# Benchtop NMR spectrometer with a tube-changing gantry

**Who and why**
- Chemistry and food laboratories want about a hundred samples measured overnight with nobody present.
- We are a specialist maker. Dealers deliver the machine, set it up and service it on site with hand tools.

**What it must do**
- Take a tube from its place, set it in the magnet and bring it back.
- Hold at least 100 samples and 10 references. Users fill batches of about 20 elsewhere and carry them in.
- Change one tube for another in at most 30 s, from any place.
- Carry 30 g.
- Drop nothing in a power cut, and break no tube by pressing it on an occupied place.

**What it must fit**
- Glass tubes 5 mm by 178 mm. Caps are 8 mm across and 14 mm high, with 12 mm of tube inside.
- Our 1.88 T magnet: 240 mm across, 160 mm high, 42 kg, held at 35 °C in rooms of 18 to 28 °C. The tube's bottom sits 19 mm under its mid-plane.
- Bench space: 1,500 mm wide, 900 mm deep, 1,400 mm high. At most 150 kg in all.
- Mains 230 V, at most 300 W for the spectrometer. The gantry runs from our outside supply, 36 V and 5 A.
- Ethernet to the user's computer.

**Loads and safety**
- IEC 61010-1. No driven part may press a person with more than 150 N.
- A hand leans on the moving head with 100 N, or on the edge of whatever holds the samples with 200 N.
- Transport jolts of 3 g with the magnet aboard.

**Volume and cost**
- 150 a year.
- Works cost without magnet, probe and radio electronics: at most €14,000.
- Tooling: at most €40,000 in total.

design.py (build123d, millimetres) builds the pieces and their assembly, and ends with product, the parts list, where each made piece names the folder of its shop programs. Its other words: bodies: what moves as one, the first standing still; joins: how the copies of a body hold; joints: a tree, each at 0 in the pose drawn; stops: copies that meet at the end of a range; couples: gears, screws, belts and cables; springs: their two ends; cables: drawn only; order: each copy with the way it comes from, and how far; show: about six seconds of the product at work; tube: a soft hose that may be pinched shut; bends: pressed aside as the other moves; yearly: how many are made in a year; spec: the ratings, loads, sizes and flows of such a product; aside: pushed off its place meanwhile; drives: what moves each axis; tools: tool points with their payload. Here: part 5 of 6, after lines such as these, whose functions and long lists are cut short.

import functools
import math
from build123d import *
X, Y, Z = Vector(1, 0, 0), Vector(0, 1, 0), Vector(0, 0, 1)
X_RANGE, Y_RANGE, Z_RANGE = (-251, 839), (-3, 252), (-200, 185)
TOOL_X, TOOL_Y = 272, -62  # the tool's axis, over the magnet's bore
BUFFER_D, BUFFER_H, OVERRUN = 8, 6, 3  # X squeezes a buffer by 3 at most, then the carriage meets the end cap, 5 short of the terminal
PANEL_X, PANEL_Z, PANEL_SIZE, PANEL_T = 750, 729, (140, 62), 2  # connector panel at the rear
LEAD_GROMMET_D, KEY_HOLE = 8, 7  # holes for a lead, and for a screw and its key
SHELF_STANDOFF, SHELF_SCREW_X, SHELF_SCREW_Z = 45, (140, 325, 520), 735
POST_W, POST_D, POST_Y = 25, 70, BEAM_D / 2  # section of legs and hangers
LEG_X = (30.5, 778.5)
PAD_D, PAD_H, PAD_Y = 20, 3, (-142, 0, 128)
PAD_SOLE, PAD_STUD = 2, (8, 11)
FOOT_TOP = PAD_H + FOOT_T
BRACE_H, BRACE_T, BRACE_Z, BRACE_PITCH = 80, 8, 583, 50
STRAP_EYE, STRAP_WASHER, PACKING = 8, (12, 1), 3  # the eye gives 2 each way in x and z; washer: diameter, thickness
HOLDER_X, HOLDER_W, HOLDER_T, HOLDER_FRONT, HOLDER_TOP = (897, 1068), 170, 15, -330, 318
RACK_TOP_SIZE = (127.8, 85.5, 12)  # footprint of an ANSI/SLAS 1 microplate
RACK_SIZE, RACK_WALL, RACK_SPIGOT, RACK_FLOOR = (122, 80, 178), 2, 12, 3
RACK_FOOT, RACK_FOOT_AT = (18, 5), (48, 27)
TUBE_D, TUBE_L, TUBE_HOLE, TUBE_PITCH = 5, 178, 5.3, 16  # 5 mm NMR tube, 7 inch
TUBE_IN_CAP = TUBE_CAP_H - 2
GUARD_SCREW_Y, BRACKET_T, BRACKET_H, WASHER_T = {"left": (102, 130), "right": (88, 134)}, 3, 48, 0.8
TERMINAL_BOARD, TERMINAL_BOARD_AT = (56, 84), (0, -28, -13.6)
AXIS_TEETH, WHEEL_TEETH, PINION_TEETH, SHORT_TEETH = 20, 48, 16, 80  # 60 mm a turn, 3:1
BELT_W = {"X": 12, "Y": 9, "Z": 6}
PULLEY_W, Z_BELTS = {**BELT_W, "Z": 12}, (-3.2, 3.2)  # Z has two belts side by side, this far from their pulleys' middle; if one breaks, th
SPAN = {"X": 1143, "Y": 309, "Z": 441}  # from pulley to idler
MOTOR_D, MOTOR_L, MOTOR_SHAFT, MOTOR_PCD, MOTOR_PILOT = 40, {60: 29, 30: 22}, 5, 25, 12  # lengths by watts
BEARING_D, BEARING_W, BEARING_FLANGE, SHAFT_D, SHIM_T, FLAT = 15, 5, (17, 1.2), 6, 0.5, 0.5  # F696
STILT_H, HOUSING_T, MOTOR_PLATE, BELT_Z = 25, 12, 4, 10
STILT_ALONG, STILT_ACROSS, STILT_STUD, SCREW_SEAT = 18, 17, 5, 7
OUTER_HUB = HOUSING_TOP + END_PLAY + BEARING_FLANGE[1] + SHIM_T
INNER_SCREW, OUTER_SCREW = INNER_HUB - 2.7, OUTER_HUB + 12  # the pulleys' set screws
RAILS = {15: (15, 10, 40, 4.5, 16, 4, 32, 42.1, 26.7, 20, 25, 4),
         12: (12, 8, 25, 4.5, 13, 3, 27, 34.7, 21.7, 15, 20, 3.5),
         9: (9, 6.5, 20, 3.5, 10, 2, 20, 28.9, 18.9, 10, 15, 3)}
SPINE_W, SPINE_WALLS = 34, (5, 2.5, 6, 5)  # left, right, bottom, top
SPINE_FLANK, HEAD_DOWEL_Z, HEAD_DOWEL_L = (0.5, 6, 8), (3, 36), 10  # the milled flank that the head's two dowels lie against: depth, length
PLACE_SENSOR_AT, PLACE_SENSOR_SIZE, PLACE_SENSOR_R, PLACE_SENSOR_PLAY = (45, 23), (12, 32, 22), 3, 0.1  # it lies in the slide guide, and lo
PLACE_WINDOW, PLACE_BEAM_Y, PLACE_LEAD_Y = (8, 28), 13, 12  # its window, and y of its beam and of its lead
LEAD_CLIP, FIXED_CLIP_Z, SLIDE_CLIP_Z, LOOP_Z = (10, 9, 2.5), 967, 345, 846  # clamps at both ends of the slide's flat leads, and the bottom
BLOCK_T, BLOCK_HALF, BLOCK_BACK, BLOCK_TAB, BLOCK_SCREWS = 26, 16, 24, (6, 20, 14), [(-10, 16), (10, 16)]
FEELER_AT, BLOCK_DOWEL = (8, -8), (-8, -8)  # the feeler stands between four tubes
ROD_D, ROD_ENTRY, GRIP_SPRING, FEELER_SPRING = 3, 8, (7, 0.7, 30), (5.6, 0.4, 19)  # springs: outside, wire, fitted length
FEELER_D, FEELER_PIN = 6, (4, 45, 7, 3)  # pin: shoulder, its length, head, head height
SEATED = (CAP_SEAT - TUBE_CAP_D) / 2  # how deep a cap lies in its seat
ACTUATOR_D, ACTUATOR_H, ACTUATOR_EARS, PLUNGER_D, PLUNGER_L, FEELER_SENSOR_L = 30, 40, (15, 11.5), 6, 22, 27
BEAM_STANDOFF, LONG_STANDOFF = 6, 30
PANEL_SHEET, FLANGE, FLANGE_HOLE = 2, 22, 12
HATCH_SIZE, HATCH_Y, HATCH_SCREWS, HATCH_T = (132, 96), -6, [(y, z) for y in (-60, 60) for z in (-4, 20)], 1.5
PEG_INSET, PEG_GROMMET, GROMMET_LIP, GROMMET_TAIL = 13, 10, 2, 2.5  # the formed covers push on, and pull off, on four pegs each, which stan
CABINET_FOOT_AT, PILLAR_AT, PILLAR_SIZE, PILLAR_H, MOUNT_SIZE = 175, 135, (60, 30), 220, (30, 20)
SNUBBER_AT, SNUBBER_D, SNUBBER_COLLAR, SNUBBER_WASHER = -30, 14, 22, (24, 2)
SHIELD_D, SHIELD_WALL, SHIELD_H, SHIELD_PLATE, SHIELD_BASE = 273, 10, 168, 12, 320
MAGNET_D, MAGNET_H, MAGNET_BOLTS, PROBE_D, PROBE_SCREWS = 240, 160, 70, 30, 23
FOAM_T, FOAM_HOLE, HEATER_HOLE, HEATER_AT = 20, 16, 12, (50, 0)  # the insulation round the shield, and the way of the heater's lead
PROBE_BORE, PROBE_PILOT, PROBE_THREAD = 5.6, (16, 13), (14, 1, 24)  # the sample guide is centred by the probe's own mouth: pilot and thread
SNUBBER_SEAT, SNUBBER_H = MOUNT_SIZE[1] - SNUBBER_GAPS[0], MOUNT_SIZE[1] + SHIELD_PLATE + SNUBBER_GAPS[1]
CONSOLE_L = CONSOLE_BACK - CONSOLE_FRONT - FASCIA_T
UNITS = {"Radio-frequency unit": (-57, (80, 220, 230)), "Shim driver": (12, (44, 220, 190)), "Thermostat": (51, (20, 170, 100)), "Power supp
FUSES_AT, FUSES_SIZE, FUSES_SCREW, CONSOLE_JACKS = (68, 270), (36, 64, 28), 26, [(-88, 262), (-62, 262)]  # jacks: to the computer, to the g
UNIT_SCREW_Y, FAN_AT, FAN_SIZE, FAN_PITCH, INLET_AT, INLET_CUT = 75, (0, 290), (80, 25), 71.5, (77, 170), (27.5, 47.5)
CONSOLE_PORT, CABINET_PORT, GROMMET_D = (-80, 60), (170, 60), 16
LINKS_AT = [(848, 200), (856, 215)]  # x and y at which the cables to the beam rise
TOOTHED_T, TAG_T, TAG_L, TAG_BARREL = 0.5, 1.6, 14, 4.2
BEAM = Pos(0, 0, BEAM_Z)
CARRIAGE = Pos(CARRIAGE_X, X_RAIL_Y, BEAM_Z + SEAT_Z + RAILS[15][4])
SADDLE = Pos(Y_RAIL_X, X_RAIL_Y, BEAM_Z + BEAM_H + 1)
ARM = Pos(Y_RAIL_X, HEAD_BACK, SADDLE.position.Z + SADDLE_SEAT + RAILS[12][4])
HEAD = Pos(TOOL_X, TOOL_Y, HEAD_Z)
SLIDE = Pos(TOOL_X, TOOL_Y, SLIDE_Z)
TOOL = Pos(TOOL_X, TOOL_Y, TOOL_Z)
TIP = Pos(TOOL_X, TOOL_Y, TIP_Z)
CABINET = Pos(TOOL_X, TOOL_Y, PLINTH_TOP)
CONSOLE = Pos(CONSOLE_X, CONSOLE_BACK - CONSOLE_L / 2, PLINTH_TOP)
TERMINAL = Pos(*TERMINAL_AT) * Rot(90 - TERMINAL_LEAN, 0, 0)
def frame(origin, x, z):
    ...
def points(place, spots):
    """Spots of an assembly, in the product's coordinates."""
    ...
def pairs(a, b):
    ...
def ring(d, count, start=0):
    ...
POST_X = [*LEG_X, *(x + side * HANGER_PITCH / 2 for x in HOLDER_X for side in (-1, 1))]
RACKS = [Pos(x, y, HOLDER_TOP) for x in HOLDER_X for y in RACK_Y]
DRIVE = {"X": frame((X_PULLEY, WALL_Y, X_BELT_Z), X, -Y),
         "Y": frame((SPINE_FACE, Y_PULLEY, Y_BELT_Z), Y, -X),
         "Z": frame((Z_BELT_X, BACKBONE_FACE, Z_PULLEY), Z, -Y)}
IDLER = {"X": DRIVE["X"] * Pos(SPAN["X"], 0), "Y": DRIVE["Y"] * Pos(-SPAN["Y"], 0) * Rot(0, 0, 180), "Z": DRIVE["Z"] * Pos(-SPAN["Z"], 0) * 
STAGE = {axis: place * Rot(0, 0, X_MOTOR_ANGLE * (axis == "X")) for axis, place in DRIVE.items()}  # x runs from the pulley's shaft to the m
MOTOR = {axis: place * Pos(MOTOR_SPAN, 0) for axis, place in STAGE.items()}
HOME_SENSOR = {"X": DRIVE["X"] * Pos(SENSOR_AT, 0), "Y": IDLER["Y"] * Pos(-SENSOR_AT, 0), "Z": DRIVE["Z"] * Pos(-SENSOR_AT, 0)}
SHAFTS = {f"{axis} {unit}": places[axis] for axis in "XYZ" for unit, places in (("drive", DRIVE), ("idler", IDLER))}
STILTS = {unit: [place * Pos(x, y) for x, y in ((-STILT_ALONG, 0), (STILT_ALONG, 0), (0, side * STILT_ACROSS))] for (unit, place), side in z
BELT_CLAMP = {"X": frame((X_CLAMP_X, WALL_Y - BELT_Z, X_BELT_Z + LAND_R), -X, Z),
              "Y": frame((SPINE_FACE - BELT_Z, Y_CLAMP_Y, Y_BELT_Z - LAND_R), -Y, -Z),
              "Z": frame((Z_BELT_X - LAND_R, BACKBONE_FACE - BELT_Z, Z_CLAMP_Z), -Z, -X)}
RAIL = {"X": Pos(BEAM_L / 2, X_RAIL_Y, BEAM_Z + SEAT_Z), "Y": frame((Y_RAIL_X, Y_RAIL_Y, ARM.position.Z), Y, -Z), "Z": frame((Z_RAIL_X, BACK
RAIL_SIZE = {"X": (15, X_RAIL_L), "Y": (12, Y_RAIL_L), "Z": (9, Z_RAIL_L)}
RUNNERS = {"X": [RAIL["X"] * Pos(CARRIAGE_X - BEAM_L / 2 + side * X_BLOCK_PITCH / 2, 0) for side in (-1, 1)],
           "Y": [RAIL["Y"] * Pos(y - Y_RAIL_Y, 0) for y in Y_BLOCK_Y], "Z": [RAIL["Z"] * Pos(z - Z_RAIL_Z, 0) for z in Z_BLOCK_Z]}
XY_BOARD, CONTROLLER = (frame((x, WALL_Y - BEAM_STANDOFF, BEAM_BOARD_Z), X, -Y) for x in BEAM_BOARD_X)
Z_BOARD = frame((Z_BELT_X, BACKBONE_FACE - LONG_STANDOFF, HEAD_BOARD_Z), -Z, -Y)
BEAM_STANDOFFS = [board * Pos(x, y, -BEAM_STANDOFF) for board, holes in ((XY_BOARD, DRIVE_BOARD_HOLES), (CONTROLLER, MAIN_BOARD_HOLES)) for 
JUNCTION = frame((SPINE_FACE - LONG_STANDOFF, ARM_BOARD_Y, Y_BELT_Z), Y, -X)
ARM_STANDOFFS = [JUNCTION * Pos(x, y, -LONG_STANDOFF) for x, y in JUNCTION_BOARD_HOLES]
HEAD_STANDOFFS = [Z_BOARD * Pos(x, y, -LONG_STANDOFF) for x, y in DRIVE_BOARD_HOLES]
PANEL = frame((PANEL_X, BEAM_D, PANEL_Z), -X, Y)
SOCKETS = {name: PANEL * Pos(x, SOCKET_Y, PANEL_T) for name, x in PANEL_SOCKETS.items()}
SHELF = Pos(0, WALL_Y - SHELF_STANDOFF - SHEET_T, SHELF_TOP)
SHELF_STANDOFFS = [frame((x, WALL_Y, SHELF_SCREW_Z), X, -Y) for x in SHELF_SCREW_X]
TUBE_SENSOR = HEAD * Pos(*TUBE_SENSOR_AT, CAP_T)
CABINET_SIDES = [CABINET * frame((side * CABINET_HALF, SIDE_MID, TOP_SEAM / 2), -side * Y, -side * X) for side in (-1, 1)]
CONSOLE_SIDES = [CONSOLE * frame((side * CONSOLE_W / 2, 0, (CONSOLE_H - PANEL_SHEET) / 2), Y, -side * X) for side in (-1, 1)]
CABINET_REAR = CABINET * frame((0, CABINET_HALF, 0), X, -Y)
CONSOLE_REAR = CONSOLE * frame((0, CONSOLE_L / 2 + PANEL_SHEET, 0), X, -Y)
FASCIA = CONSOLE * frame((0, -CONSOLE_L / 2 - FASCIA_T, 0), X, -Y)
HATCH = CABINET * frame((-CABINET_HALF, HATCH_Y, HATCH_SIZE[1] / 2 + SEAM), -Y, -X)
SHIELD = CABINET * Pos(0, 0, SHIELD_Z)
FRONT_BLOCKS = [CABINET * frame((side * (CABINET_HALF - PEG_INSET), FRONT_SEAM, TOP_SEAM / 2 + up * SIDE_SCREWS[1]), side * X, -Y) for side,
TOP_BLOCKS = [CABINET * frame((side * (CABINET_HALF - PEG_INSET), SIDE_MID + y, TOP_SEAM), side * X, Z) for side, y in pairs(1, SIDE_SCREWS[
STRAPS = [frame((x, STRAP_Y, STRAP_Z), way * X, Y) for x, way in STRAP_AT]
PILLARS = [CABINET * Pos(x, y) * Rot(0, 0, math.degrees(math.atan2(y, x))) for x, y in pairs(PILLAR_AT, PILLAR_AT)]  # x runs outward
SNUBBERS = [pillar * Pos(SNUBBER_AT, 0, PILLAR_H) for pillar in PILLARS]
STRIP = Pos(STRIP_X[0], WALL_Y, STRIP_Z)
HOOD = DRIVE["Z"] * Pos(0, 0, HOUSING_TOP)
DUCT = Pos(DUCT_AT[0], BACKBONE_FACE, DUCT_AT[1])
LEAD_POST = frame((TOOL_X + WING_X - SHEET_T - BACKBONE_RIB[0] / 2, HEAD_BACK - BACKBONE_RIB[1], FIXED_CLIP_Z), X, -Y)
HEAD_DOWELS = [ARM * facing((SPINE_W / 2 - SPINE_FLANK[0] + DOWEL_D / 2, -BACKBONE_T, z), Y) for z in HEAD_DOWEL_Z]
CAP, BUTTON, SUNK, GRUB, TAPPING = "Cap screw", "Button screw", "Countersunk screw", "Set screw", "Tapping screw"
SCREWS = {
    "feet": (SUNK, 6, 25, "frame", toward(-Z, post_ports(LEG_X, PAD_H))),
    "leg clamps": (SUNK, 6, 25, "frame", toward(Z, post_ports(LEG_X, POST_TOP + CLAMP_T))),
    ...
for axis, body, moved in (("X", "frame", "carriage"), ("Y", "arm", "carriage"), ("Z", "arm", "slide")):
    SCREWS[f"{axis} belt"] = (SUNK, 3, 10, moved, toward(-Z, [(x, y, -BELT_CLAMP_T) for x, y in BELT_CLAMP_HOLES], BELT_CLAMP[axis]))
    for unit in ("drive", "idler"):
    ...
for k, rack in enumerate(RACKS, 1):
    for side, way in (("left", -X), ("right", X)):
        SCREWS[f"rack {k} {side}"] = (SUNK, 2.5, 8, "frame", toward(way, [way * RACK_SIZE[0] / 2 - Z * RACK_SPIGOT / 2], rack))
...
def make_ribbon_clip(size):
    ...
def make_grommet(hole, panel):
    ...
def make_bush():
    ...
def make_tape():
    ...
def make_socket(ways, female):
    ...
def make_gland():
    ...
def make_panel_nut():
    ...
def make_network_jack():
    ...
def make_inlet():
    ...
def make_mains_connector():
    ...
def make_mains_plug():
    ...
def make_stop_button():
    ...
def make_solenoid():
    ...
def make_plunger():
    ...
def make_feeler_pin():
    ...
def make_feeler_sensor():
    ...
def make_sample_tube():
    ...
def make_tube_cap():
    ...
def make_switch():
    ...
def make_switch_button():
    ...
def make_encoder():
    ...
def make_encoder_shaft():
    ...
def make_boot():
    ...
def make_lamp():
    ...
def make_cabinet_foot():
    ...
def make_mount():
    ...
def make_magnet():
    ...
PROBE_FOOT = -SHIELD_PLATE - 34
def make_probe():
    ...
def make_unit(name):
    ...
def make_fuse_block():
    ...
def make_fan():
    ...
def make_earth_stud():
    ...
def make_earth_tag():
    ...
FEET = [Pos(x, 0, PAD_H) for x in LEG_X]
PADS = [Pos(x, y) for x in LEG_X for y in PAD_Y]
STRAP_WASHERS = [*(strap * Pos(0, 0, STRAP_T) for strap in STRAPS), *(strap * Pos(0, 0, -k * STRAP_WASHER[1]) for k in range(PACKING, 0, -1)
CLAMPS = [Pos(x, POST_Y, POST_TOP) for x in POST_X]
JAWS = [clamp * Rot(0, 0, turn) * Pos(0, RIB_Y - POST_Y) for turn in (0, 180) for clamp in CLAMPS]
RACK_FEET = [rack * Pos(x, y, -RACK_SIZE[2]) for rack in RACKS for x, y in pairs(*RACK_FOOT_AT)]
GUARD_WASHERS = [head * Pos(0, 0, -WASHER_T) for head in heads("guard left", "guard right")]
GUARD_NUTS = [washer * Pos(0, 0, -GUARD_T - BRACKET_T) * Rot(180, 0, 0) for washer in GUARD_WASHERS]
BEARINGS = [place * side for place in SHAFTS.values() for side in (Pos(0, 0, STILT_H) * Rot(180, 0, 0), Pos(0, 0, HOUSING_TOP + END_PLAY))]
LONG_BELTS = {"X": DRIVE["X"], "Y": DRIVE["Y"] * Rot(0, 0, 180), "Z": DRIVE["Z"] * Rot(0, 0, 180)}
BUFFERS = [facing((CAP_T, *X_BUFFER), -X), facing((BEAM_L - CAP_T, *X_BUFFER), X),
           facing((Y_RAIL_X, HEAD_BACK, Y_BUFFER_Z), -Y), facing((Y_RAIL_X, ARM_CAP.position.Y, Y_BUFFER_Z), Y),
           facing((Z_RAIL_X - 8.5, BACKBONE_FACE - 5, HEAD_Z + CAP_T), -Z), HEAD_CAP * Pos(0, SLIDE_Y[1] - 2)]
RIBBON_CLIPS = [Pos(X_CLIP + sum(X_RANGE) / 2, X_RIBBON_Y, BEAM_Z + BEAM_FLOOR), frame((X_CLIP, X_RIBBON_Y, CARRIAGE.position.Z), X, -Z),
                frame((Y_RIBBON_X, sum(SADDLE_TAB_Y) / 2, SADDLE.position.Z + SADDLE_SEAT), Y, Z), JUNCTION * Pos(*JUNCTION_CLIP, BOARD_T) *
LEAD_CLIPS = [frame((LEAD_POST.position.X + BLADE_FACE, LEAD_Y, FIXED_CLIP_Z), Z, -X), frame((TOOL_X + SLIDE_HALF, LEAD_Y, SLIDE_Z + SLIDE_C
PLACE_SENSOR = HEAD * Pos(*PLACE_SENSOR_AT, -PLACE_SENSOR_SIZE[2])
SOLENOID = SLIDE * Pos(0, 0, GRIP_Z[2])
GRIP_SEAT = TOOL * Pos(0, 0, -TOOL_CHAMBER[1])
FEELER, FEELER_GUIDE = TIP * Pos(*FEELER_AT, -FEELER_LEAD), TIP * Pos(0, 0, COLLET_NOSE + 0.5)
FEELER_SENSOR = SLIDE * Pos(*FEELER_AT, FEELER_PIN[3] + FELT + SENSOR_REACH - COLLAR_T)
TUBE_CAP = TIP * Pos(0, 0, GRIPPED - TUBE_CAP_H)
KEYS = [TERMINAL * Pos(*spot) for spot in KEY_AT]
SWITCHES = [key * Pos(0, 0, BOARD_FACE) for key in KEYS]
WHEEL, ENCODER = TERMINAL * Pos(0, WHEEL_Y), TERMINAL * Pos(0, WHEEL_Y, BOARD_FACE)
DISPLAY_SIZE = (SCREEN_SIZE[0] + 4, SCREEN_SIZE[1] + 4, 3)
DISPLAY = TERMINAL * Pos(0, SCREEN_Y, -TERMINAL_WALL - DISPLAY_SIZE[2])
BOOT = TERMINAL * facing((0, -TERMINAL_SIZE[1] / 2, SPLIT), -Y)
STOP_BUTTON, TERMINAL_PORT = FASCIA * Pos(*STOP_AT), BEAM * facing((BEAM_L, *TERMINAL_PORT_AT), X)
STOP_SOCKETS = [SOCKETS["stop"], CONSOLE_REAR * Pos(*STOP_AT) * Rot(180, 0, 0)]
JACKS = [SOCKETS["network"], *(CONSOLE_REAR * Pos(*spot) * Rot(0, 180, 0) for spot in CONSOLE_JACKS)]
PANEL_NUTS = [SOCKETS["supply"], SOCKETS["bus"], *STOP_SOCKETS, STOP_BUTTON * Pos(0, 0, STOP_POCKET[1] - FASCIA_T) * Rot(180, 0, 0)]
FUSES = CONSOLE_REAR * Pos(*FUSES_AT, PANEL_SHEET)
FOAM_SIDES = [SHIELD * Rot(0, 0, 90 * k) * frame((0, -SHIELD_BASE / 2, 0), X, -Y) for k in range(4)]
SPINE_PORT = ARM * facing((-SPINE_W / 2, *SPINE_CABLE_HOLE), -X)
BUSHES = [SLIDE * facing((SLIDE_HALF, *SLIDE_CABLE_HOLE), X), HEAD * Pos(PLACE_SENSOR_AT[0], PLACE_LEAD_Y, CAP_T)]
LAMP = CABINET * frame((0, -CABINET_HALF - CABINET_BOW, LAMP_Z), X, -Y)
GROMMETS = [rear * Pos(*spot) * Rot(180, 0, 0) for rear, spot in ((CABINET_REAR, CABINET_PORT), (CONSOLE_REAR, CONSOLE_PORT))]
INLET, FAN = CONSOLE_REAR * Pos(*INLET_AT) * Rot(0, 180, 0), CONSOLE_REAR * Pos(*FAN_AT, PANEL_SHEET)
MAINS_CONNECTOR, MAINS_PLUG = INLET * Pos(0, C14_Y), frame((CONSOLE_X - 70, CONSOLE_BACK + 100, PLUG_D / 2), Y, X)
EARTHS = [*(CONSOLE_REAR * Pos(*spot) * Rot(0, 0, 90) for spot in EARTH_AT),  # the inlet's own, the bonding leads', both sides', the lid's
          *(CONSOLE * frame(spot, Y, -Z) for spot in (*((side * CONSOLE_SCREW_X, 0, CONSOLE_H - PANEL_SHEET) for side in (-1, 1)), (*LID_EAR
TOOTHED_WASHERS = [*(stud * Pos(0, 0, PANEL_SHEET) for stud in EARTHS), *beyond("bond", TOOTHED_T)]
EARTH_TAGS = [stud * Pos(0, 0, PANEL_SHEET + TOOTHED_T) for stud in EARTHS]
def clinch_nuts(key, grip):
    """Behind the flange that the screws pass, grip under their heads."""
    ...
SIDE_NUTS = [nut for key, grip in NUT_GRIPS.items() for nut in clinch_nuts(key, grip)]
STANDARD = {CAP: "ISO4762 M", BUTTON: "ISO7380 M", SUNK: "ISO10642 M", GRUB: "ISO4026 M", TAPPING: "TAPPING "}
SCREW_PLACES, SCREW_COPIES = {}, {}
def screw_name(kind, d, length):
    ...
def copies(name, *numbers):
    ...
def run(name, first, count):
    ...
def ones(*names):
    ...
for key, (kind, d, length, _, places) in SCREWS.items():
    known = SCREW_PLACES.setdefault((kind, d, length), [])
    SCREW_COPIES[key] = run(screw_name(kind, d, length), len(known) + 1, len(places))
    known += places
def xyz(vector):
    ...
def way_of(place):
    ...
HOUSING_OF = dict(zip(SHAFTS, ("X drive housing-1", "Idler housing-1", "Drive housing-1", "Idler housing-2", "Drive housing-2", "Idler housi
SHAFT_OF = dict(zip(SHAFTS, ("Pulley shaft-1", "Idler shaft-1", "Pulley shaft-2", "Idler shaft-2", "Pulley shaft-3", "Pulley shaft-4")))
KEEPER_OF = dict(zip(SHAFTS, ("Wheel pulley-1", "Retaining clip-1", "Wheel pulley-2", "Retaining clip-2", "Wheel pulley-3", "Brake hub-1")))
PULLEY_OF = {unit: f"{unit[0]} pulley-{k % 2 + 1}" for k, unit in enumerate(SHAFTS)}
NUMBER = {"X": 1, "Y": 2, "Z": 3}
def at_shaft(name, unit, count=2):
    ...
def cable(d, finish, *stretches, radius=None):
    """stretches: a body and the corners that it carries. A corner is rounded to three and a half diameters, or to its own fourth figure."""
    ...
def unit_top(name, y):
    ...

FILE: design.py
def cabinet_cables():
    """From the console through both grommets: the probe's two leads, the magnet's heater and sensors, the lamp."""
    rear, back = CONSOLE.position.Y + CONSOLE_L / 2, {name: unit_top(name, size[1] / 2) for name, (_, size) in UNITS.items()}
    radio, shims, thermostat = (back[name] for name in list(UNITS)[:3])
    port, out, lamp = GROMMETS[0].position, GROMMETS[1].position, points(LAMP, [(0, 0, -8)])[0]
    (probe, heater), low = points(SHIELD, [(0, 0, PROBE_FOOT), HEATER_AT]), out.Z - 8
    across = lambda dx, dz: [(out.X + dx, rear + 32 + dx, out.Z + dz), (port.X - dx, rear + 32 + dx, port.Z + dz)]
    return [
        cable(4, "black plastic", ("frame", (out.X - 2.5, radio.Y, out.Z + 2), *across(-2.5, 2), (port.X + 2.5, probe.Y - 8, port.Z + 2), (probe.X, probe.Y - 8, port.Z + 2), probe - Y * 8)),
        cable(4, "grey plastic", ("frame", (shims.X, shims.Y, out.Z + 2), (shims.X, rear - 20, out.Z + 2), (out.X + 2.5, rear - 20, out.Z + 2), *across(2.5, 2),
                                  (port.X - 2.5, probe.Y + 8, port.Z + 2), (probe.X, probe.Y + 8, port.Z + 2), probe + Y * 8)),
        *(cable(d, colour, ("frame", (thermostat.X + dx, thermostat.Y, low + dz), (thermostat.X + dx, rear - 28 + dx, low + dz), (out.X + dx, rear - 28 + dx, low + dz), (out.X + dx, rear - 8, out.Z + dz),
                            *across(dx, dz), (port.X - dx, rear - 60, port.Z + dz), (port.X - dx, heater.Y + dx, low + dz), (heater.X + dz + 3, heater.Y + dx, low + dz), heater + Vector(dz + 3, dx, 0)))
          for d, colour, dx, dz in ((2, "grey plastic", 0, -1.3), (1.5, "red plastic", -1, -4.2), (1.5, "black plastic", 1, -4.2))),
        *(cable(1.5, colour, ("frame", (out.X + 3.8 * side, radio.Y, out.Z - 2.4), *across(3.8 * side, -2.4), (port.X - 3.8 * side, lamp.Y + 14, port.Z - 2.4),
                              (port.X - 3.8 * side, lamp.Y + 14, lamp.Z - 40 - side), (lamp.X - side, lamp.Y + 14, lamp.Z - 40 - side), lamp + Vector(-side, 14, 0), lamp - X * side))
          for colour, side in (("red plastic", -1), ("black plastic", 1))),
    ]


def link_cables():
    """The stop circuit and a patch cord run from the console to the beam, up to the right of the right leg and further back."""
    def link(finish, sockets, face, x, y):
        beam, console = (points(socket, [(0, 0, face)])[0] for socket in sockets)
        return cable(5, finish, ("frame", console, (console.X, y, console.Z), (x, y, console.Z), (x, y, beam.Z), (beam.X, y, beam.Z), beam))

    return [link("light grey plastic", STOP_SOCKETS, 8, *LINKS_AT[0]), link("light grey plastic", JACKS[::2], -12, *LINKS_AT[1])]


if __name__ == "__main__":
    foot, leg, hanger, clamp_plate, clamp_jaw, strap, holder = make_foot(), make_leg(), make_hanger(), make_clamp_plate(), make_clamp_jaw(), make_strap(), make_holder()
    rack_body, sample_rack_top, rack_floor, key, fixing_block, pillar, console_side = make_rack_body(), make_sample_rack_top(), make_rack_floor(), make_key(), make_fixing_block(), make_pillar(), make_console_side()
    drive_housing_yz, idler_housing, pulley_shaft, idler_shaft, belt_clamp, belt_spacer_xy, drive_board = make_drive_housing(), make_idler_housing(), make_pulley_shaft(), make_idler_shaft(), make_belt_clamp(), make_belt_spacer(), make_drive_board()
    outer_ring, inner_ring, shim, wheel_pulley, motor_pulley, short_belt = make_outer_ring(), make_inner_ring(), sleeve(SHAFT_D + 0.05, 8, 0, SHIM_T), make_wheel_pulley(), make_motor_pulley(), make_short_belt()
    runner, axis_pulley, motor, motor_shaft = {a: make_runner(a) for a in "XYZ"}, {a: make_axis_pulley(a) for a in "XYZ"}, {watts: make_motor(watts) for watts in MOTOR_L}, make_motor_shaft()
    stilt, beam_standoff, long_standoff, home_sensor, clip, ribbon_clip = make_standoff(STILT_H), make_standoff(BEAM_STANDOFF), make_standoff(LONG_STANDOFF), make_home_sensor(), make_clip(), make_ribbon_clip(RIBBON_CLIP)
    pad, rack_foot, buffer, cabinet_foot, mount, grommet = make_levelling_pad(), make_pad(*RACK_FOOT), make_pad(BUFFER_D, BUFFER_H), make_cabinet_foot(), make_mount(), make_grommet(GROMMET_D, PANEL_SHEET)
    nut, clinch_m3, clinch_m4, dowel, panel_nut, switch, switch_button = make_nut(4), make_clinch_nut(3), make_clinch_nut(4), make_dowel(12), make_panel_nut(), make_switch(), make_switch_button()
    bush, tape, earth_stud, earth_tag, toothed_washer = make_bush(), make_tape(), make_earth_stud(), make_earth_tag(), sleeve(4.3, 8, 0, TOOTHED_T)
    washer, lock_nut, cover_peg, insulation_side = sleeve(4.3, 9, 0, WASHER_T), make_nut(4, True), make_cover_peg(), make_insulation_side()
    peg_grommet, snubber, head_dowel, lead_clip = make_grommet(PEG_GROMMET, PANEL_SHEET), make_snubber(), make_dowel(HEAD_DOWEL_L), make_ribbon_clip(LEAD_CLIP)
    strap_washer, snubber_washer = sleeve(4.3, STRAP_WASHER[0], 0, STRAP_WASHER[1]), sleeve(8.4, SNUBBER_WASHER[0], 0, SNUBBER_WASHER[1])
    shelf_standoff, stop_socket, network_jack, z_belt = make_standoff(SHELF_STANDOFF), make_socket(5, True), make_network_jack(), make_long_belt("Z")
    assembly = Compound(children=[
        CABINET * make_cabinet_plinth(),  # Cabinet plinth-1
        CABINET_SIDES[0] * make_cabinet_left(),  # Cabinet left-1
        CABINET_SIDES[1] * make_cabinet_right(),  # Cabinet right-1
        CABINET * make_cabinet_front(),  # Cabinet front-1
        CABINET * make_cabinet_top(),  # Cabinet top-1
        CABINET_REAR * make_cabinet_rear(),  # Cabinet rear-1
        HATCH * make_hatch(),  # Hatch-1
        *[place * fixing_block for place in FRONT_BLOCKS + TOP_BLOCKS],  # Fixing block
        *[place * tape for place in FRONT_BLOCKS + TOP_BLOCKS],  # Foam tape
        *[place * cover_peg for place in FRONT_BLOCKS + TOP_BLOCKS],  # Cover peg
        *[place * peg_grommet for place in FRONT_BLOCKS + TOP_BLOCKS],  # Peg grommet
        *[place * pillar for place in PILLARS],  # Pillar
        *[place * Pos(0, 0, PILLAR_H) * mount for place in PILLARS],  # Magnet mount
        *[place * snubber for place in SNUBBERS],  # Snubber
        *[place * Pos(0, 0, SNUBBER_H) * snubber_washer for place in SNUBBERS],  # Large washer M8
        SHIELD * make_shield_base(),  # Shield base-1
        SHIELD * make_shield_tube(),  # Shield tube-1
        SHIELD_LID * make_shield_lid(),  # Shield lid-1
        SHIELD * Pos(0, 0, -SHIELD_PLATE - FOAM_T) * make_insulation_floor(),  # Insulation floor-1
        *[place * insulation_side for place in FOAM_SIDES],  # Insulation side
        SHIELD * Pos(0, 0, SHIELD_TOP) * make_insulation_top(),  # Insulation top-1
        SAMPLE_GUIDE * make_sample_guide(),  # Sample guide-1
        SHIELD * make_magnet(),  # Magnet-1
        SHIELD * make_probe(),  # Probe-1
        LAMP * make_lamp(),  # Status lamp-1
        CONSOLE * make_console_plinth(),  # Console plinth-1
        *[place * console_side for place in CONSOLE_SIDES],  # Console side
        FASCIA * make_fascia(),  # Fascia-1
        FASCIA * make_service_hatch(),  # Service hatch-1
        CONSOLE_LID * make_console_lid(),  # Console lid-1
        CONSOLE_REAR * make_console_rear(),  # Console rear-1
        CONSOLE * Pos(UNITS["Radio-frequency unit"][0], 0) * make_unit("Radio-frequency unit"),  # Radio-frequency unit-1
        CONSOLE * Pos(UNITS["Shim driver"][0], 0) * make_unit("Shim driver"),  # Shim driver-1
        CONSOLE * Pos(UNITS["Thermostat"][0], 0) * make_unit("Thermostat"),  # Thermostat-1
        CONSOLE * Pos(UNITS["Power supply"][0], 0) * make_unit("Power supply"),  # Power supply-1
        FUSES * make_fuse_block(),  # Fuse block-1
        FAN * make_fan(),  # Fan-1
        INLET * make_inlet(),  # Mains inlet-1
        MAINS_CONNECTOR * make_mains_connector(),  # Mains connector-1
        MAINS_PLUG * make_mains_plug(),  # Mains plug-1
        *[place * earth_stud for place in EARTHS],  # Earth stud
        *[place * toothed_washer for place in TOOTHED_WASHERS],  # Toothed washer
        *[place * earth_tag for place in EARTH_TAGS],  # Earth tag
        *[place * Pos(0, 0, TAG_T) * nut for place in EARTH_TAGS],  # Nut M4
        *[place * grommet for place in GROMMETS],  # Grommet
        *[place * cabinet_foot for place in CABINET_FEET + CONSOLE_FEET],  # Cabinet foot
        *[place * clinch_m4 for place in SIDE_NUTS],  # Clinch nut M4
        *[place * clinch_m3 for place in clinch_nuts("hatch", HATCH_T)],  # Clinch nut M3
        *[place * washer for place in GUARD_WASHERS],  # Washer M4
        *[place * lock_nut for place in GUARD_NUTS],  # Lock nut M4
        *[place * foot for place in FEET],  # Foot
        *[place * pad for place in PADS],  # Pad
        *[Pos(x, POST_Y, FOOT_TOP) * leg for x in LEG_X],  # Leg
        frame((sum(LEG_X) / 2, POST_Y + POST_D / 2, BRACE_Z), X, Y) * make_brace(),  # Brace-1
        *[place * strap for place in STRAPS],  # Strap
        *[place * strap_washer for place in STRAP_WASHERS],  # Large washer M4
        *[place * clamp_plate for place in CLAMPS],  # Clamp plate
        *[place * clamp_jaw for place in JAWS],  # Clamp jaw
        *[Pos(x, POST_Y, HOLDER_TOP) * hanger for x in POST_X[2:]],  # Hanger
        *[Pos(x, 0, HOLDER_TOP) * holder for x in HOLDER_X],  # Holder
        *[place * rack_body for place in RACKS],  # Rack body
        *[place * sample_rack_top for place in RACKS[:-1]],  # Sample rack top
        RACKS[-1] * make_reference_rack_top(),  # Reference rack top-1
        *[place * Pos(0, 0, -RACK_SIZE[2]) * rack_floor for place in RACKS],  # Rack floor
        *[place * rack_foot for place in RACK_FEET],  # Rack foot
        GUARD * make_guard(),  # Guard-1
        LEFT_BRACKET * make_left_bracket(),  # Left bracket-1
        RIGHT_BRACKET * make_right_bracket(),  # Right bracket-1
        CRADLE * make_cradle(),  # Cradle-1
        TERMINAL * make_terminal_front(),  # Terminal front-1
        TERMINAL * make_terminal_back(),  # Terminal back-1
        TERMINAL * Pos(*TERMINAL_BOARD_AT) * make_terminal_board(),  # Terminal board-1
        DISPLAY * block(DISPLAY_SIZE),  # Display-1
        *[place * key for place in KEYS],  # Key
        *[place * switch for place in SWITCHES],  # Key switch
        *[place * switch_button for place in SWITCHES],  # Key switch button
        WHEEL * make_wheel(),  # Wheel-1
        ENCODER * make_encoder(),  # Wheel encoder-1
        ENCODER * make_encoder_shaft(),  # Wheel encoder shaft-1
        BOOT * make_boot(),  # Cable boot-1
        BEAM * make_beam(),  # Beam-1
        BEAM * make_beam_cover(),  # Beam cover-1
        SHELF * make_cable_shelf(),  # Cable shelf-1
        STRIP * make_wear_strip(),  # Wear strip-1
        *[place * shelf_standoff for place in SHELF_STANDOFFS],  # Shelf standoff
        BEAM * make_left_cap(),  # Left cap-1
        RIGHT_CAP * make_right_cap(),  # Right cap-1
        PANEL * make_connector_panel(),  # Connector panel-1
        SOCKETS["supply"] * make_socket(2, False),  # Supply socket-1
        SOCKETS["bus"] * make_socket(4, True),  # Bus socket-1
        *[place * stop_socket for place in STOP_SOCKETS],  # Stop socket
        *[place * panel_nut for place in PANEL_NUTS],  # Panel nut
        *[place * network_jack for place in JACKS],  # Network jack
        STOP_BUTTON * make_stop_button(),  # Stop button-1
        TERMINAL_PORT * make_gland(),  # Cable gland-1
        SPINE_PORT * make_grommet(LEAD_GROMMET_D, SPINE_WALLS[0]),  # Lead grommet-1
        *[place * bush for place in BUSHES],  # Cable bush
        *[place * lead_clip for place in LEAD_CLIPS],  # Lead clip
        CONTROLLER * make_main_board(),  # Main board-1
        *[place * drive_board for place in (XY_BOARD, Z_BOARD)],  # Drive board
        *[place * beam_standoff for place in BEAM_STANDOFFS],  # Beam standoff
        JUNCTION * make_junction_board(),  # Junction board-1
        *[place * long_standoff for place in HEAD_STANDOFFS + ARM_STANDOFFS],  # Long standoff
        RAIL["X"] * make_rail("X"),  # X rail-1
        RAIL["Y"] * make_rail("Y"),  # Y rail-1
        RAIL["Z"] * make_rail("Z"),  # Z rail-1
        *[place * runner["X"] for place in RUNNERS["X"]],  # X block
        *[place * runner["Y"] for place in RUNNERS["Y"]],  # Y block
        *[place * runner["Z"] for place in RUNNERS["Z"]],  # Z block
        *[place * stilt for places in STILTS.values() for place in places],  # Stilt
        DRIVE["X"] * Pos(0, 0, STILT_H) * make_x_drive_housing(),  # X drive housing-1
        *[DRIVE[axis] * Pos(0, 0, STILT_H) * drive_housing_yz for axis in "YZ"],  # Drive housing
        *[place * Pos(0, 0, STILT_H) * idler_housing for place in IDLER.values()],  # Idler housing
        *[place * outer_ring for place in BEARINGS],  # Bearing outer ring
        *[place * inner_ring for place in BEARINGS],  # Bearing inner ring
        *[place * Pos(0, 0, BEARING_FLANGE[1]) * shim for place in BEARINGS],  # Shim
        *[place * pulley_shaft for place in (*DRIVE.values(), IDLER["Z"])],  # Pulley shaft
        *[IDLER[axis] * idler_shaft for axis in "XY"],  # Idler shaft
        *[IDLER[axis] * Pos(0, 0, OUTER_HUB) * clip for axis in "XY"],  # Retaining clip
        *[places["X"] * axis_pulley["X"] for places in (DRIVE, IDLER)],  # X pulley
        *[places["Y"] * axis_pulley["Y"] for places in (DRIVE, IDLER)],  # Y pulley
        *[places["Z"] * axis_pulley["Z"] for places in (DRIVE, IDLER)],  # Z pulley
        *[place * wheel_pulley for place in DRIVE.values()],  # Wheel pulley
        *[place * motor_pulley for place in MOTOR.values()],  # Motor pulley
        *[place * short_belt for place in STAGE.values()],  # Short belt
        LONG_BELTS["X"] * make_long_belt("X"),  # X belt-1
        LONG_BELTS["Y"] * make_long_belt("Y"),  # Y belt-1
        *[LONG_BELTS["Z"] * Pos(0, 0, z) * z_belt for z in Z_BELTS],  # Z belt
        MOTOR_CASE["X"] * motor[MOTOR_WATTS["X"]],  # X motor-1
        MOTOR_CASE["Y"] * motor[MOTOR_WATTS["Y"]],  # Y motor-1
        MOTOR_CASE["Z"] * motor[MOTOR_WATTS["Z"]],  # Z motor-1
        MOTOR["X"] * motor_shaft,  # X motor shaft-1
        MOTOR["Y"] * motor_shaft,  # Y motor shaft-1
        MOTOR["Z"] * motor_shaft,  # Z motor shaft-1
        IDLER["Z"] * make_brake(),  # Brake-1
        IDLER["Z"] * make_brake_hub(),  # Brake hub-1
        *[place * home_sensor for place in HOME_SENSOR.values()],  # Home sensor

        *[place * belt_clamp for place in BELT_CLAMP.values()],  # Belt clamp
        *[BELT_CLAMP[axis] * belt_spacer_xy for axis in "XY"],  # Belt spacer
        BELT_CLAMP["Z"] * make_z_belt_spacer(),  # Z belt spacer-1
        *[place * buffer for place in BUFFERS],  # Buffer
        *[place * ribbon_clip for place in RIBBON_CLIPS],  # Ribbon clip
        CARRIAGE * make_carriage(),  # Carriage-1
        SADDLE * make_saddle(),  # Saddle-1
        *[place * Pos(0, 0, -7) * dowel for place in SADDLE_DOWELS],  # Saddle dowel
        ARM * make_spine(),  # Spine-1
        ARM * make_arm_cover(),  # Arm cover-1
        ARM_CAP * make_arm_cap(),  # Arm cap-1
        HEAD * make_backbone(),  # Backbone-1
        *[place * head_dowel for place in HEAD_DOWELS],  # Head dowel
        DUCT * make_lead_duct(),  # Lead duct-1
        LEAD_POST * make_lead_post(),  # Lead post-1
        HOOD * make_belt_hood(),  # Belt hood-1
        HEAD * make_head_cover(),  # Head cover-1
        HEAD * make_window(),  # Window-1
        HEAD_CAP * make_head_cap(),  # Head cap-1
        HEAD * make_head_floor(),  # Head floor-1
        TUBE_SENSOR * make_tube_sensor(),  # Tube sensor-1
        PLACE_SENSOR * block(PLACE_SENSOR_SIZE, PLACE_SENSOR_R),  # Place sensor-1
        HEAD * make_slide_guide(),  # Slide guide-1
        SLIDE * make_slide(),  # Slide-1
        SLIDE * make_collar(),  # Collar-1
        SLIDE * make_grip_housing(),  # Grip housing-1
        SOLENOID * make_solenoid(),  # Grip solenoid-1
        SOLENOID * Pos(0, 0, -PLUNGER_L) * make_plunger(),  # Grip solenoid plunger-1
        TOOL * make_tool_block(),  # Tool block-1
        TOOL * Pos(*BLOCK_DOWEL, BLOCK_T - 8) * make_dowel(25),  # Tool dowel-1
        TOOL * make_tool_body(),  # Tool body-1
        TIP * make_collet(),  # Collet-1
        TIP * make_spreader(),  # Spreader-1
        Pos(TOOL_X, TOOL_Y, ROD_Z) * make_push_rod(),  # Push rod-1
        GRIP_SEAT * make_grip_spring(),  # Grip spring-1
        GRIP_SEAT * Pos(0, 0, GRIP_SPRING[2]) * sleeve(3.2, 7, 0, 0.5),  # Spring washer-1
        GRIP_SEAT * Pos(0, 0, GRIP_SPRING[2] + 0.5) * make_nut(3, True),  # Spring nut-1
        FEELER * make_feeler(),  # Feeler-1
        FEELER_GUIDE * make_feeler_guide(),  # Feeler guide-1
        FEELER * Pos(0, 0, FEELER_L) * make_feeler_spring(),  # Feeler spring-1
        TOOL * Pos(*FEELER_AT, BLOCK_T) * make_feeler_pin(),  # Feeler pin-1
        FEELER_SENSOR * make_feeler_sensor(),  # Feeler sensor-1
        TUBE_CAP * make_tube_cap(),  # Tube cap-1
        TUBE_CAP * Pos(0, 0, TUBE_IN_CAP - TUBE_L) * make_sample_tube(),  # Sample tube-1
        *[place * make_screw(CAP, 2.5, 16) for place in SCREW_PLACES[CAP, 2.5, 16]],  # Cap screw M2.5x16
        *[place * make_screw(CAP, 3, 6) for place in SCREW_PLACES[CAP, 3, 6]],  # Cap screw M3x6
        *[place * make_screw(CAP, 3, 8) for place in SCREW_PLACES[CAP, 3, 8]],  # Cap screw M3x8
        *[place * make_screw(CAP, 3, 10) for place in SCREW_PLACES[CAP, 3, 10]],  # Cap screw M3x10
        *[place * make_screw(CAP, 3, 12) for place in SCREW_PLACES[CAP, 3, 12]],  # Cap screw M3x12
        *[place * make_screw(CAP, 3, 20) for place in SCREW_PLACES[CAP, 3, 20]],  # Cap screw M3x20
        *[place * make_screw(CAP, 3, 25) for place in SCREW_PLACES[CAP, 3, 25]],  # Cap screw M3x25
        *[place * make_screw(CAP, 3, 30) for place in SCREW_PLACES[CAP, 3, 30]],  # Cap screw M3x30
        *[place * make_screw(CAP, 4, 10) for place in SCREW_PLACES[CAP, 4, 10]],  # Cap screw M4x10
        *[place * make_screw(CAP, 4, 12) for place in SCREW_PLACES[CAP, 4, 12]],  # Cap screw M4x12
        *[place * make_screw(CAP, 4, 14) for place in SCREW_PLACES[CAP, 4, 14]],  # Cap screw M4x14
        *[place * make_screw(CAP, 4, 16) for place in SCREW_PLACES[CAP, 4, 16]],  # Cap screw M4x16
        *[place * make_screw(CAP, 4, 35) for place in SCREW_PLACES[CAP, 4, 35]],  # Cap screw M4x35
        *[place * make_screw(CAP, 5, 12) for place in SCREW_PLACES[CAP, 5, 12]],  # Cap screw M5x12
        *[place * make_screw(CAP, 5, 20) for place in SCREW_PLACES[CAP, 5, 20]],  # Cap screw M5x20
        *[place * make_screw(CAP, 6, 16) for place in SCREW_PLACES[CAP, 6, 16]],  # Cap screw M6x16
        *[place * make_screw(CAP, 8, 20) for place in SCREW_PLACES[CAP, 8, 20]],  # Cap screw M8x20
        *[place * make_screw(CAP, 8, 25) for place in SCREW_PLACES[CAP, 8, 25]],  # Cap screw M8x25
        *[place * make_screw(CAP, 8, 50) for place in SCREW_PLACES[CAP, 8, 50]],  # Cap screw M8x50
        *[place * make_screw(BUTTON, 3, 6) for place in SCREW_PLACES[BUTTON, 3, 6]],  # Button screw M3x6
        *[place * make_screw(BUTTON, 3, 8) for place in SCREW_PLACES[BUTTON, 3, 8]],  # Button screw M3x8
        *[place * make_screw(BUTTON, 4, 8) for place in SCREW_PLACES[BUTTON, 4, 8]],  # Button screw M4x8
        *[place * make_screw(BUTTON, 4, 10) for place in SCREW_PLACES[BUTTON, 4, 10]],  # Button screw M4x10
        *[place * make_screw(BUTTON, 4, 14) for place in SCREW_PLACES[BUTTON, 4, 14]],  # Button screw M4x14
        *[place * make_screw(BUTTON, 5, 16) for place in SCREW_PLACES[BUTTON, 5, 16]],  # Button screw M5x16
        *[place * make_screw(SUNK, 2.5, 8) for place in SCREW_PLACES[SUNK, 2.5, 8]],  # Countersunk screw M2.5x8
        *[place * make_screw(SUNK, 3, 10) for place in SCREW_PLACES[SUNK, 3, 10]],  # Countersunk screw M3x10
        *[place * make_screw(SUNK, 3, 12) for place in SCREW_PLACES[SUNK, 3, 12]],  # Countersunk screw M3x12
        *[place * make_screw(SUNK, 3, 16) for place in SCREW_PLACES[SUNK, 3, 16]],  # Countersunk screw M3x16
        *[place * make_screw(SUNK, 4, 16) for place in SCREW_PLACES[SUNK, 4, 16]],  # Countersunk screw M4x16
        *[place * make_screw(SUNK, 4, 25) for place in SCREW_PLACES[SUNK, 4, 25]],  # Countersunk screw M4x25
        *[place * make_screw(SUNK, 5, 16) for place in SCREW_PLACES[SUNK, 5, 16]],  # Countersunk screw M5x16
        *[place * make_screw(SUNK, 6, 25) for place in SCREW_PLACES[SUNK, 6, 25]],  # Countersunk screw M6x25
        *[place * make_screw(SUNK, 8, 35) for place in SCREW_PLACES[SUNK, 8, 35]],  # Countersunk screw M8x35
        *[place * make_screw(GRUB, 2.5, 3) for place in SCREW_PLACES[GRUB, 2.5, 3]],  # Set screw M2.5x3
        *[place * make_screw(GRUB, 3, 4) for place in SCREW_PLACES[GRUB, 3, 4]],  # Set screw M3x4
        *[place * make_screw(GRUB, 3, 10) for place in SCREW_PLACES[GRUB, 3, 10]],  # Set screw M3x10
        *[place * make_screw(GRUB, 4, 8) for place in SCREW_PLACES[GRUB, 4, 8]],  # Set screw M4x8
        *[place * make_screw(TAPPING, 2.2, 6.5) for place in SCREW_PLACES[TAPPING, 2.2, 6.5]],  # Tapping screw 2.2x6.5
        *[place * make_screw(TAPPING, 2.2, 9.5) for place in SCREW_PLACES[TAPPING, 2.2, 9.5]],  # Tapping screw 2.2x9.5
        *[place * make_screw(TAPPING, 2.9, 9.5) for place in SCREW_PLACES[TAPPING, 2.9, 9.5]],  # Tapping screw 2.9x9.5
    ])

GREY, DARK, BLUE, BRIGHT = "#d3d4d2 paint", "#85878a plastic", "#2f3a5c paint", "aluminium"
EXTRUDED, PLATE, SHEET, STAINLESS, ACETAL = "aluminium 6063-T6", "aluminium 6061-T6", "aluminium 5052-H32", "stainless steel 303", "acetal (POM)"
MADE = {
    (EXTRUDED, GREY): ["Beam", "Beam cover", "Leg", "Hanger", "Arm cover", "Backbone", "Rack body"],
    (EXTRUDED, BRIGHT): ["Spine", "Slide", "Clamp jaw", "Clamp plate"],
    (PLATE, GREY): ["Foot", "Brace", "Holder", "Left cap", "Right cap", "Arm cap", "Head cap", "Head floor", "Rack floor"],
    (PLATE, BLUE): ["Cabinet plinth", "Console plinth"],
    (PLATE, BRIGHT): ["X drive housing", "Drive housing", "Idler housing", "Belt clamp", "Belt spacer", "Z belt spacer", "Carriage", "Saddle", "Collar", "Tool block", "Pillar", "Snubber", "Cover peg"],
    (SHEET, GREY): ["Head cover", "Cabinet left", "Cabinet right", "Cabinet rear", "Hatch", "Console side", "Console lid", "Service hatch", "Connector panel"],
    (SHEET, BRIGHT): ["Console rear", "Cable shelf"],
    ("stainless steel 304", "stainless steel"): ["Strap", "Left bracket", "Right bracket", "Cradle", "Push rod", "Grip spring", "Feeler spring"],
    (STAINLESS, "stainless steel"): ["Pulley shaft", "Idler shaft", "Spreader", "Feeler"],
    (PLATE, "dark grey anodised aluminium"): ["Tool body"],
    ("mild steel S235", "zinc steel"): ["Shield base", "Shield tube", "Shield lid"],
    (ACETAL, "#d3d4d2 plastic"): ["Sample rack top", "Reference rack top", "Slide guide", "Sample guide"],
    (ACETAL, "#55565a plastic"): ["Collet"],
    ("ABS", GREY): ["Cabinet front", "Cabinet top"],
    ("ABS V0", GREY): ["Fascia"],
    ("foam", "grey foam"): ["Insulation floor", "Insulation side", "Insulation top"],
    ("ABS", "light grey plastic"): ["Fixing block"],
    ("PA12", DARK): ["Terminal front", "Terminal back"],
    ("PA12", "#3c3d40 plastic"): ["Key", "Grip housing", "Feeler guide", "Lead duct", "Lead post", "Belt hood"],
    ("HDPE", "white plastic"): ["Wear strip"],
    ("PA12", "#c4c6c8 plastic"): ["Wheel"],
    ("PET", "clear"): ["Guard"],
    ("PC", "smoked clear"): ["Window"],
    ("FR4", "green plastic"): ["Main board", "Drive board", "Junction board", "Terminal board"],
}


def unit(bought, material, finish, grams, **more):
    return {"bought": bought, "material": material, "finish": finish, "grams": grams, **more}


def tapped(size, spots, z, depth):
    return [thread(False, size, (x, y, z), (x, y, z + depth)) for x, y in spots]


def standoff_entry(length):
    return unit(f"male-female hexagon standoff M3 x {length} + {STILT_STUD}, 5.5 across flats, brass", "brass", "brass", round(0.22 * length + 0.2, 1),
                threads=[thread(True, 3, (0, 0, 0), (0, 0, -STILT_STUD)), thread(False, 3, (0, 0, length), (0, 0, max(length - 6, 1)))])


def pulley_entry(name, bore, hub, z, grams):
    return unit(f"flanged toothed pulley {name}, bore {bore}, one set screw", "aluminium 6061", "aluminium", grams, threads=[thread(False, 3, (hub / 2, 0, z), (bore / 2, 0, z))])


def axis_entries(axis):
    (size, length), watts = RAIL_SIZE[axis], MOTOR_WATTS[axis]
    rail, (top, *_, along, across, depth) = f"profile rail miniature {size}, {length} long, with two standard carriages", RAILS[size][4:]
    motor = f"brushless servo motor {MOTOR_D} mm, 36 V {watts} W, {round(watts / 520, 3)} N m at 5000 rpm, with a single-turn absolute encoder, 14 bit, serial"
    return {f"{axis} rail": unit(rail, "bearing steel", "ground steel", round(length * {15: 1.06, 12: 0.65, 9: 0.38}[size])),
            f"{axis} block": unit(rail, "bearing steel", "ground steel", {15: 59, 12: 34, 9: 16}[size], threads=tapped(3, pairs(along / 2, across / 2), top, -depth)),
            f"{axis} motor": unit(motor, "aluminium", "black paint", 85 + 2 * watts, threads=tapped(3, ring(MOTOR_PCD, 4, 45), MOTOR_FACE, -5)),
            f"{axis} motor shaft": unit(motor, "steel", "ground steel", 5),
            f"{axis} pulley": pulley_entry(f"HTD 3M, {AXIS_TEETH} teeth, {PULLEY_W[axis]} mm belt", SHAFT_D, AXIS_HUB, INNER_SCREW, 11),
            f"{axis} belt": unit(f"timing belt round-tooth 3 mm, {BELT_W[axis]} wide, aramid cord, cut to {2 * SPAN[axis] + 3 * AXIS_TEETH} long", "rubber", "black rubber", round(SPAN[axis] * BELT_W[axis] / 200), flexible=True)}


BEARING, BRAKE, GRIP = "flanged ball bearing F696ZZ, 6 x 15 x 5", "permanent-magnet power-off brake 28 mm, 0.4 N m, 36 V 6 W", f"tubular push solenoid {ACTUATOR_D} mm, 36 V 0.9 A, 22 N over 4 mm at 25% duty, warm"
TACT, TURN = "sealed key switch 6 x 6, 5 high, surface mount, 0.25 travel", "rotary encoder 12 mm, low profile, 24 detents, 6 mm flatted shaft"
BOUGHT = {
    **{screw_name(*size): {"bought": f"{STANDARD[size[0]]}{size[1]}x{size[2]}", "finish": "stainless steel"} for size in SCREW_PLACES},
    **{name: {"bought": size} for name, size in (("Nut M4", "ISO4032 M4"), ("Lock nut M4", "ISO10511 M4"), ("Washer M4", "ISO7089 M4"), ("Earth stud", "STUD M4x10"), ("Cable gland", "GLAND M12"),
                                                 ("Spring nut", "ISO10511 M3"), ("Spring washer", "ISO7089 M3"), ("Clinch nut M3", "CLINCH M3"), ("Clinch nut M4", "CLINCH M4"),
                                                 ("Head dowel", f"ISO2338 4x{HEAD_DOWEL_L}"), ("Saddle dowel", "ISO2338 4x12"), ("Tool dowel", "ISO2338 4x25"), ("Retaining clip", "DIN6799 5"))},
    "Buffer": {"bought": f"FOOT {BUFFER_D}x{BUFFER_H}"},
    "Pad": unit(f"levelling foot {PAD_D} mm with stud M{PAD_STUD[0]} x {PAD_STUD[1]}, hexagon socket in the stud and a nylon locking patch, steel on a rubber sole, 100 kg", "steel", "light grey paint", 8,
                threads=[thread(True, PAD_STUD[0], (0, 0, PAD_SOLE), (0, 0, PAD_SOLE + PAD_STUD[1]))]),
    "Large washer M4": unit("large plain washer to ISO 7093, 4.3 x 12 x 1, A2", "stainless steel", "stainless steel", 0.8),
    "Large washer M8": unit("large plain washer to ISO 7093, 8.4 x 24 x 2, A2", "stainless steel", "stainless steel", 6.3),
    "Rack foot": {"bought": f"FOOT {RACK_FOOT[0]}x{RACK_FOOT[1]}"},
    **{name: entry for axis in "XYZ" for name, entry in axis_entries(axis).items()},
    "Stilt": standoff_entry(STILT_H), "Beam standoff": standoff_entry(BEAM_STANDOFF), "Long standoff": standoff_entry(LONG_STANDOFF), "Shelf standoff": standoff_entry(SHELF_STANDOFF),
    "Bearing outer ring": unit(BEARING, "bearing steel", "ground steel", 3.2), "Bearing inner ring": unit(BEARING, "bearing steel", "ground steel", 1.1),
    "Shim": unit("precision shim ring 6 x 8 x 0.5", "steel", "steel", 0.1),
    "Wheel pulley": pulley_entry(f"GT2, {WHEEL_TEETH} teeth, 6 mm belt", SHAFT_D, WHEEL_HUB, OUTER_SCREW, 20),
    "Motor pulley": pulley_entry(f"GT2, {PINION_TEETH} teeth, 6 mm belt", MOTOR_SHAFT, PINION_HUB, OUTER_SCREW, 4),
    "Short belt": unit(f"timing belt round-tooth 2 mm, 6 wide, endless, {2 * SHORT_TEETH} long, {SHORT_TEETH} teeth", "rubber", "black rubber", 1.3, flexible=True),
    "Brake": unit(BRAKE, "steel", "zinc steel", 48), "Brake hub": unit(BRAKE, "steel", "steel", 5),
    "Home sensor": unit("inductive proximity sensor, flat, 22 x 7 x 7.4, 5 V, NPN", "pbt", "black plastic", 3),
    "Feeler sensor": unit("inductive proximity sensor, smooth barrel 4 mm, range 2.5 mm, 5 V, NPN", "stainless steel", "stainless steel", 3),
    "Tube sensor": unit("diffuse optical sensor for clear glass, side view, range 10 to 40 mm, 5 V, NPN", "pbt", "black plastic", 2),
    "Place sensor": unit("laser distance sensor, time of flight, class 1, 32 x 22 x 12, to 1 m within 3 mm, taught window, 5 V, NPN", "pc", "black plastic", 12),
    "Feeler pin": unit("shoulder screw 4 x 45, M3, A2", "stainless steel", "stainless steel", 5.5, threads=[thread(True, 3, (0, 0, -FEELER_PIN[1]), (0, 0, -FEELER_PIN[1] - 7))]),
    "Grip solenoid": unit(GRIP, "steel", "black paint", 140), "Grip solenoid plunger": unit(GRIP, "steel", "nickel", 11, threads=tapped(3, [(0, 0)], 0, ROD_ENTRY + 2)),
    "Ribbon clip": unit("self-adhesive flat-cable clamp, 18 mm", "pa6", "white plastic", 0.4),
    "Lead clip": unit("self-adhesive flat-cable clamp, 7 mm", "pa6", "white plastic", 0.2),
    "Peg grommet": unit("push-in rubber grommet, bore 7, for a 10 mm hole in 2 mm, EPDM 55 Shore A", "rubber", "black rubber", 0.6, flexible=True),
    **{name: unit(f"round panel socket GX16 with screw lock, {ways}", "zinc alloy, nickel plated", "nickel", 12, threads=[thread(True, 16, (0, 0, -PANEL_T), (0, 0, 9.5), 1)])
       for name, ways in (("Supply socket", "2 pins, 125 V 7 A"), ("Bus socket", "4 female contacts, 125 V 5 A"), ("Stop socket", "5 female contacts, 125 V 5 A"))},
    "Panel nut": unit("panel nut M16 x 1", "brass, nickel plated", "nickel", 1.4, threads=[thread(False, 16, (0, 0, 0), (0, 0, 2), 1)]),
    "Network jack": unit("RJ45 panel jack with magnetics, snap-in, 2 mm", "pa6", "black plastic", 6),
    "Stop button": unit("emergency stop button 16 mm, 24 mm head, twist release, 2 NC, for panels to 6 mm", "pa6", "red plastic", 16, threads=[thread(True, 16, (0, 0, 0), (0, 0, -11), 1)]),
    "Grommet": unit("push-in rubber grommet, bore 12, for a 16 mm hole in 2 mm", "rubber", "black rubber", 1.4, flexible=True),
    "Lead grommet": unit("push-in rubber grommet, bore 5, for an 8 mm hole in 5 mm", "rubber", "black rubber", 0.6, flexible=True),
    "Cable bush": unit("flanged rubber cable bush, bore 6, 5 long, for an 8 mm hole", "rubber", "black rubber", 0.2),
    "Foam tape": unit("double-sided acrylic foam tape, 1.1 thick, 10 x 30", "foam", "grey foam", 0.25),
    "Cable boot": unit("strain-relief boot for a 4 mm cable, 25 long", "rubber", "light grey rubber", 0.7, flexible=True),
    "Display": unit("TFT display module 3.2 inch, SPI, 3.3 V 0.3 W, with adhesive rim", "glass", "#bfe9f2 plastic", 24),
    "Key switch": unit(TACT, "pa6", "black plastic", 0.25), "Key switch button": unit(TACT, "pom", "grey plastic", 0.03),
    "Wheel encoder": unit(TURN, "zinc steel", "zinc steel", 2), "Wheel encoder shaft": unit(TURN, "pom", "black plastic", 0.4),
    "Status lamp": unit("LED light bar 30 x 8, blue, 24 V 0.3 W, self-adhesive", "pc", "#46b4f5 plastic", 1),
    "Cabinet foot": unit("machine foot 36 x 5 with stud M8 x 15, steel on a rubber sole, 150 kg", "steel", "light grey paint", 36, threads=[thread(True, 8, (0, 0, 0), (0, 0, 15))]),
    "Magnet mount": unit("anti-vibration mount 30 x 20 M8, stud 16 mm and tapped hole, 500 N", "zinc steel", "black", 44, threads=[thread(True, 8, (0, 0, 0), (0, 0, -16)), *tapped(8, [(0, 0)], MOUNT_SIZE[1], -10)]),
    "Magnet": unit("permanent magnet array 1.88 T, bonded and shimmed, 240 x 160, bore 31, with foil heaters 24 V 48 W, thermistors and a 60 C thermal cut-out", "NdFeB in aluminium", "nickel", 42000, threads=tapped(8, pairs(MAGNET_BOLTS, MAGNET_BOLTS), 0, 16)),
    "Probe": unit("80 MHz NMR probe for 5 mm tubes, with lock, shim and gradient coils and an optical sample detector, 24 V, 3 W mean", "aluminium", "aluminium", 450,
                  threads=[thread(False, PROBE_THREAD[0], (0, 0, MAGNET_H - PROBE_PILOT[1]), (0, 0, MAGNET_H - PROBE_THREAD[2]), PROBE_THREAD[1])]),
    "Radio-frequency unit": unit("80 MHz transmitter and receiver module with its controller and two Ethernet ports, 24 V 110 W", "aluminium", "aluminium", 4000, threads=tapped(4, [(0, -UNIT_SCREW_Y), (0, UNIT_SCREW_Y)], 0, 7)),
    "Shim driver": unit("shim and gradient current source module, 24 V 90 W", "aluminium", "aluminium", 1900, threads=tapped(4, [(0, -UNIT_SCREW_Y), (0, UNIT_SCREW_Y)], 0, 7)),
    "Thermostat": unit("precision temperature controller module for thermistors, 1 mK, 24 V 2.5 A", "aluminium", "aluminium", 350, threads=tapped(4, [(0, -UNIT_SCREW_Y), (0, UNIT_SCREW_Y)], 0, 7)),
    "Fuse block": unit("covered blade fuse block, 32 V, 4 ways with return bar, fuses 7.5, 5, 3 and 1 A", "pa6", "black plastic", 55, threads=tapped(4, [(0, -FUSES_SCREW), (0, FUSES_SCREW)], 0, 8)),
    "Power supply": unit("enclosed power supply 100-240 V to 24 V 350 W, 14.6 A, 215 x 115 x 30", "aluminium", "aluminium", 760, threads=tapped(4, [(0, -UNIT_SCREW_Y), (0, UNIT_SCREW_Y)], 0, 7)),
    "Fan": unit("axial fan 80 x 80 x 25, 24 V 2.4 W, 64 m3/h, with M4 inserts", "pbt, glass-filled", "black plastic", 75, threads=tapped(4, pairs(FAN_PITCH / 2, FAN_PITCH / 2), 0, 10)),
    "Mains inlet": unit("snap-in C14 power entry module, 250 V 10 A, with two-pole switch and 4 A fuse", "pa6", "black plastic", 28),
    "Mains connector": unit("IEC 60320 C13 connector of a 3 x 1 mm2 cord set, 250 V 10 A", "pvc", "black plastic", 30),
    "Mains plug": unit("CEE 7/7 mains plug with earth, of the same cord set, 250 V 16 A", "pvc", "black plastic", 45),
    "Earth tag": unit("bare ring terminal 2.5 mm2, M4", "copper", "tin", 1.2),
    "Toothed washer": unit("toothed lock washer DIN 6798 A, 4.3 x 8 x 0.5", "steel", "zinc steel", 0.15),
    "Sample tube": unit("NMR tube 5 mm x 178 mm", "glass", "clear", 3, prop=True),
    "Tube cap": unit("NMR tube cap 5 mm, for sample changers", "pp", "light grey plastic", 0.6, prop=True),
}
PIECES = {**{name: {"folder": name.lower().replace(" ", "_"), "material": material, "finish": finish} for (material, finish), names in MADE.items() for name in names}, **BOUGHT}
PIECES["Push rod"]["threads"] = [thread(True, ROD_D, (0, 0, 0), (0, 0, ROD_THREADS[0])), thread(True, ROD_D, (0, 0, ROD_L), (0, 0, ROD_L - ROD_THREADS[1]))]
PIECES["Spreader"]["threads"] = tapped(ROD_D, [(0, 0)], SPREADER_TOP, -ROD_ENTRY - 1.5)
PIECES["Collet"]["flexible"] = True
PIECES["Sample guide"]["threads"] = [thread(True, PROBE_THREAD[0], (0, 0, SAMPLE_GUIDE_FOOT), (0, 0, -SAMPLE_GUIDE_PILOT - 2), PROBE_THREAD[1])]

CARRIER = {"X": "frame", "Y": "arm", "Z": "arm"}  # the body that carries an axis' drive
BODIES = {
    "frame": ["Beam-1"],
    "carriage": [*ones("Carriage", "Saddle"), *(name for piece in ("X block", "Y block", "Belt spacer", "Belt clamp", "Saddle dowel") for name in copies(piece, 1, 2)), *copies("Ribbon clip", 2, 3)],
    "arm": [*ones("Spine", "Arm cover", "Arm cap", "Backbone", "Head cover", "Window", "Head cap", "Head floor", "Tube sensor", "Slide guide", "Junction board", "Brake", "Lead grommet"),
            *ones("Lead duct", "Lead post", "Lead clip", "Belt hood", "Place sensor"), *copies("Head dowel", 1, 2), "Cable bush-2", "Drive board-2", "Ribbon clip-4", "Z belt-2", *run("Long standoff", 1, len(HEAD_STANDOFFS + ARM_STANDOFFS)), *run("Buffer", 3, 4),
            *(name for axis in "YZ" for name in (*ones(f"{axis} rail", f"{axis} belt", f"{axis} motor"), f"Short belt-{NUMBER[axis]}", f"Home sensor-{NUMBER[axis]}")),
            *(name for unit_name in list(SHAFTS)[2:] for name in (HOUSING_OF[unit_name], *at_shaft("Stilt", unit_name, 3), *at_shaft("Bearing outer ring", unit_name)))],
    "slide": [*ones("Slide", "Collar", "Grip housing", "Grip solenoid", "Tool block", "Tool dowel", "Tool body", "Collet", "Grip spring", "Feeler spring", "Feeler sensor", "Feeler guide", "Z belt spacer"),
              *copies("Z block", 1, 2), "Belt clamp-3", "Cable bush-1", "Lead clip-2"],
    "spreader": ones("Spreader", "Push rod", "Spring washer", "Spring nut", "Grip solenoid plunger"),
    "sample": ones("Tube cap", "Sample tube"),
    "feeler": ones("Feeler", "Feeler pin"),
    "wheel": ones("Wheel", "Wheel encoder shaft"),
    **{f"key {k}": [f"Key-{k}", f"Key switch button-{k}"] for k in (1, 2)},
    **{name.replace("drive", "shaft"): [SHAFT_OF[name], PULLEY_OF[name], KEEPER_OF[name], *at_shaft("Bearing inner ring", name), *at_shaft("Shim", name)] for name in SHAFTS},
    **{f"{axis} rotor": [f"{axis} motor shaft-1", f"Motor pulley-{k}"] for axis, k in NUMBER.items()},
}
for key_name, screw in SCREWS.items():
    BODIES[screw[3]] += SCREW_COPIES[key_name]

SAFE = {"Z": Z_RANGE[1]}  # the tube is lifted clear before X or Y moves
PARKED = {"X": LEG_X[1] - TOOL_X}  # between the console and the racks the whole Z stroke is free
PLACE = {"X": RACKS[1].position.X + TUBE_PITCH / 2 - TOOL_X, "Y": TOOL_Y - RACKS[1].position.Y + TUBE_PITCH / 2}
LOOK = {"X": PLACE["X"] - PLACE_SENSOR_AT[0], "Y": PLACE["Y"] + PLACE_BEAM_Y}  # the place sensor stands over that place
SET_DOWN = HOLDER_TOP + RACK_TOP_SIZE[2] - SEATED - TUBE_CAP.position.Z


def hinge(name, on, place, z):
    return {"name": name, "type": "hinge", "on": on, "moves": name, "at": xyz(points(place, [(0, 0, z)])[0]), "axis": xyz(way_of(place))}
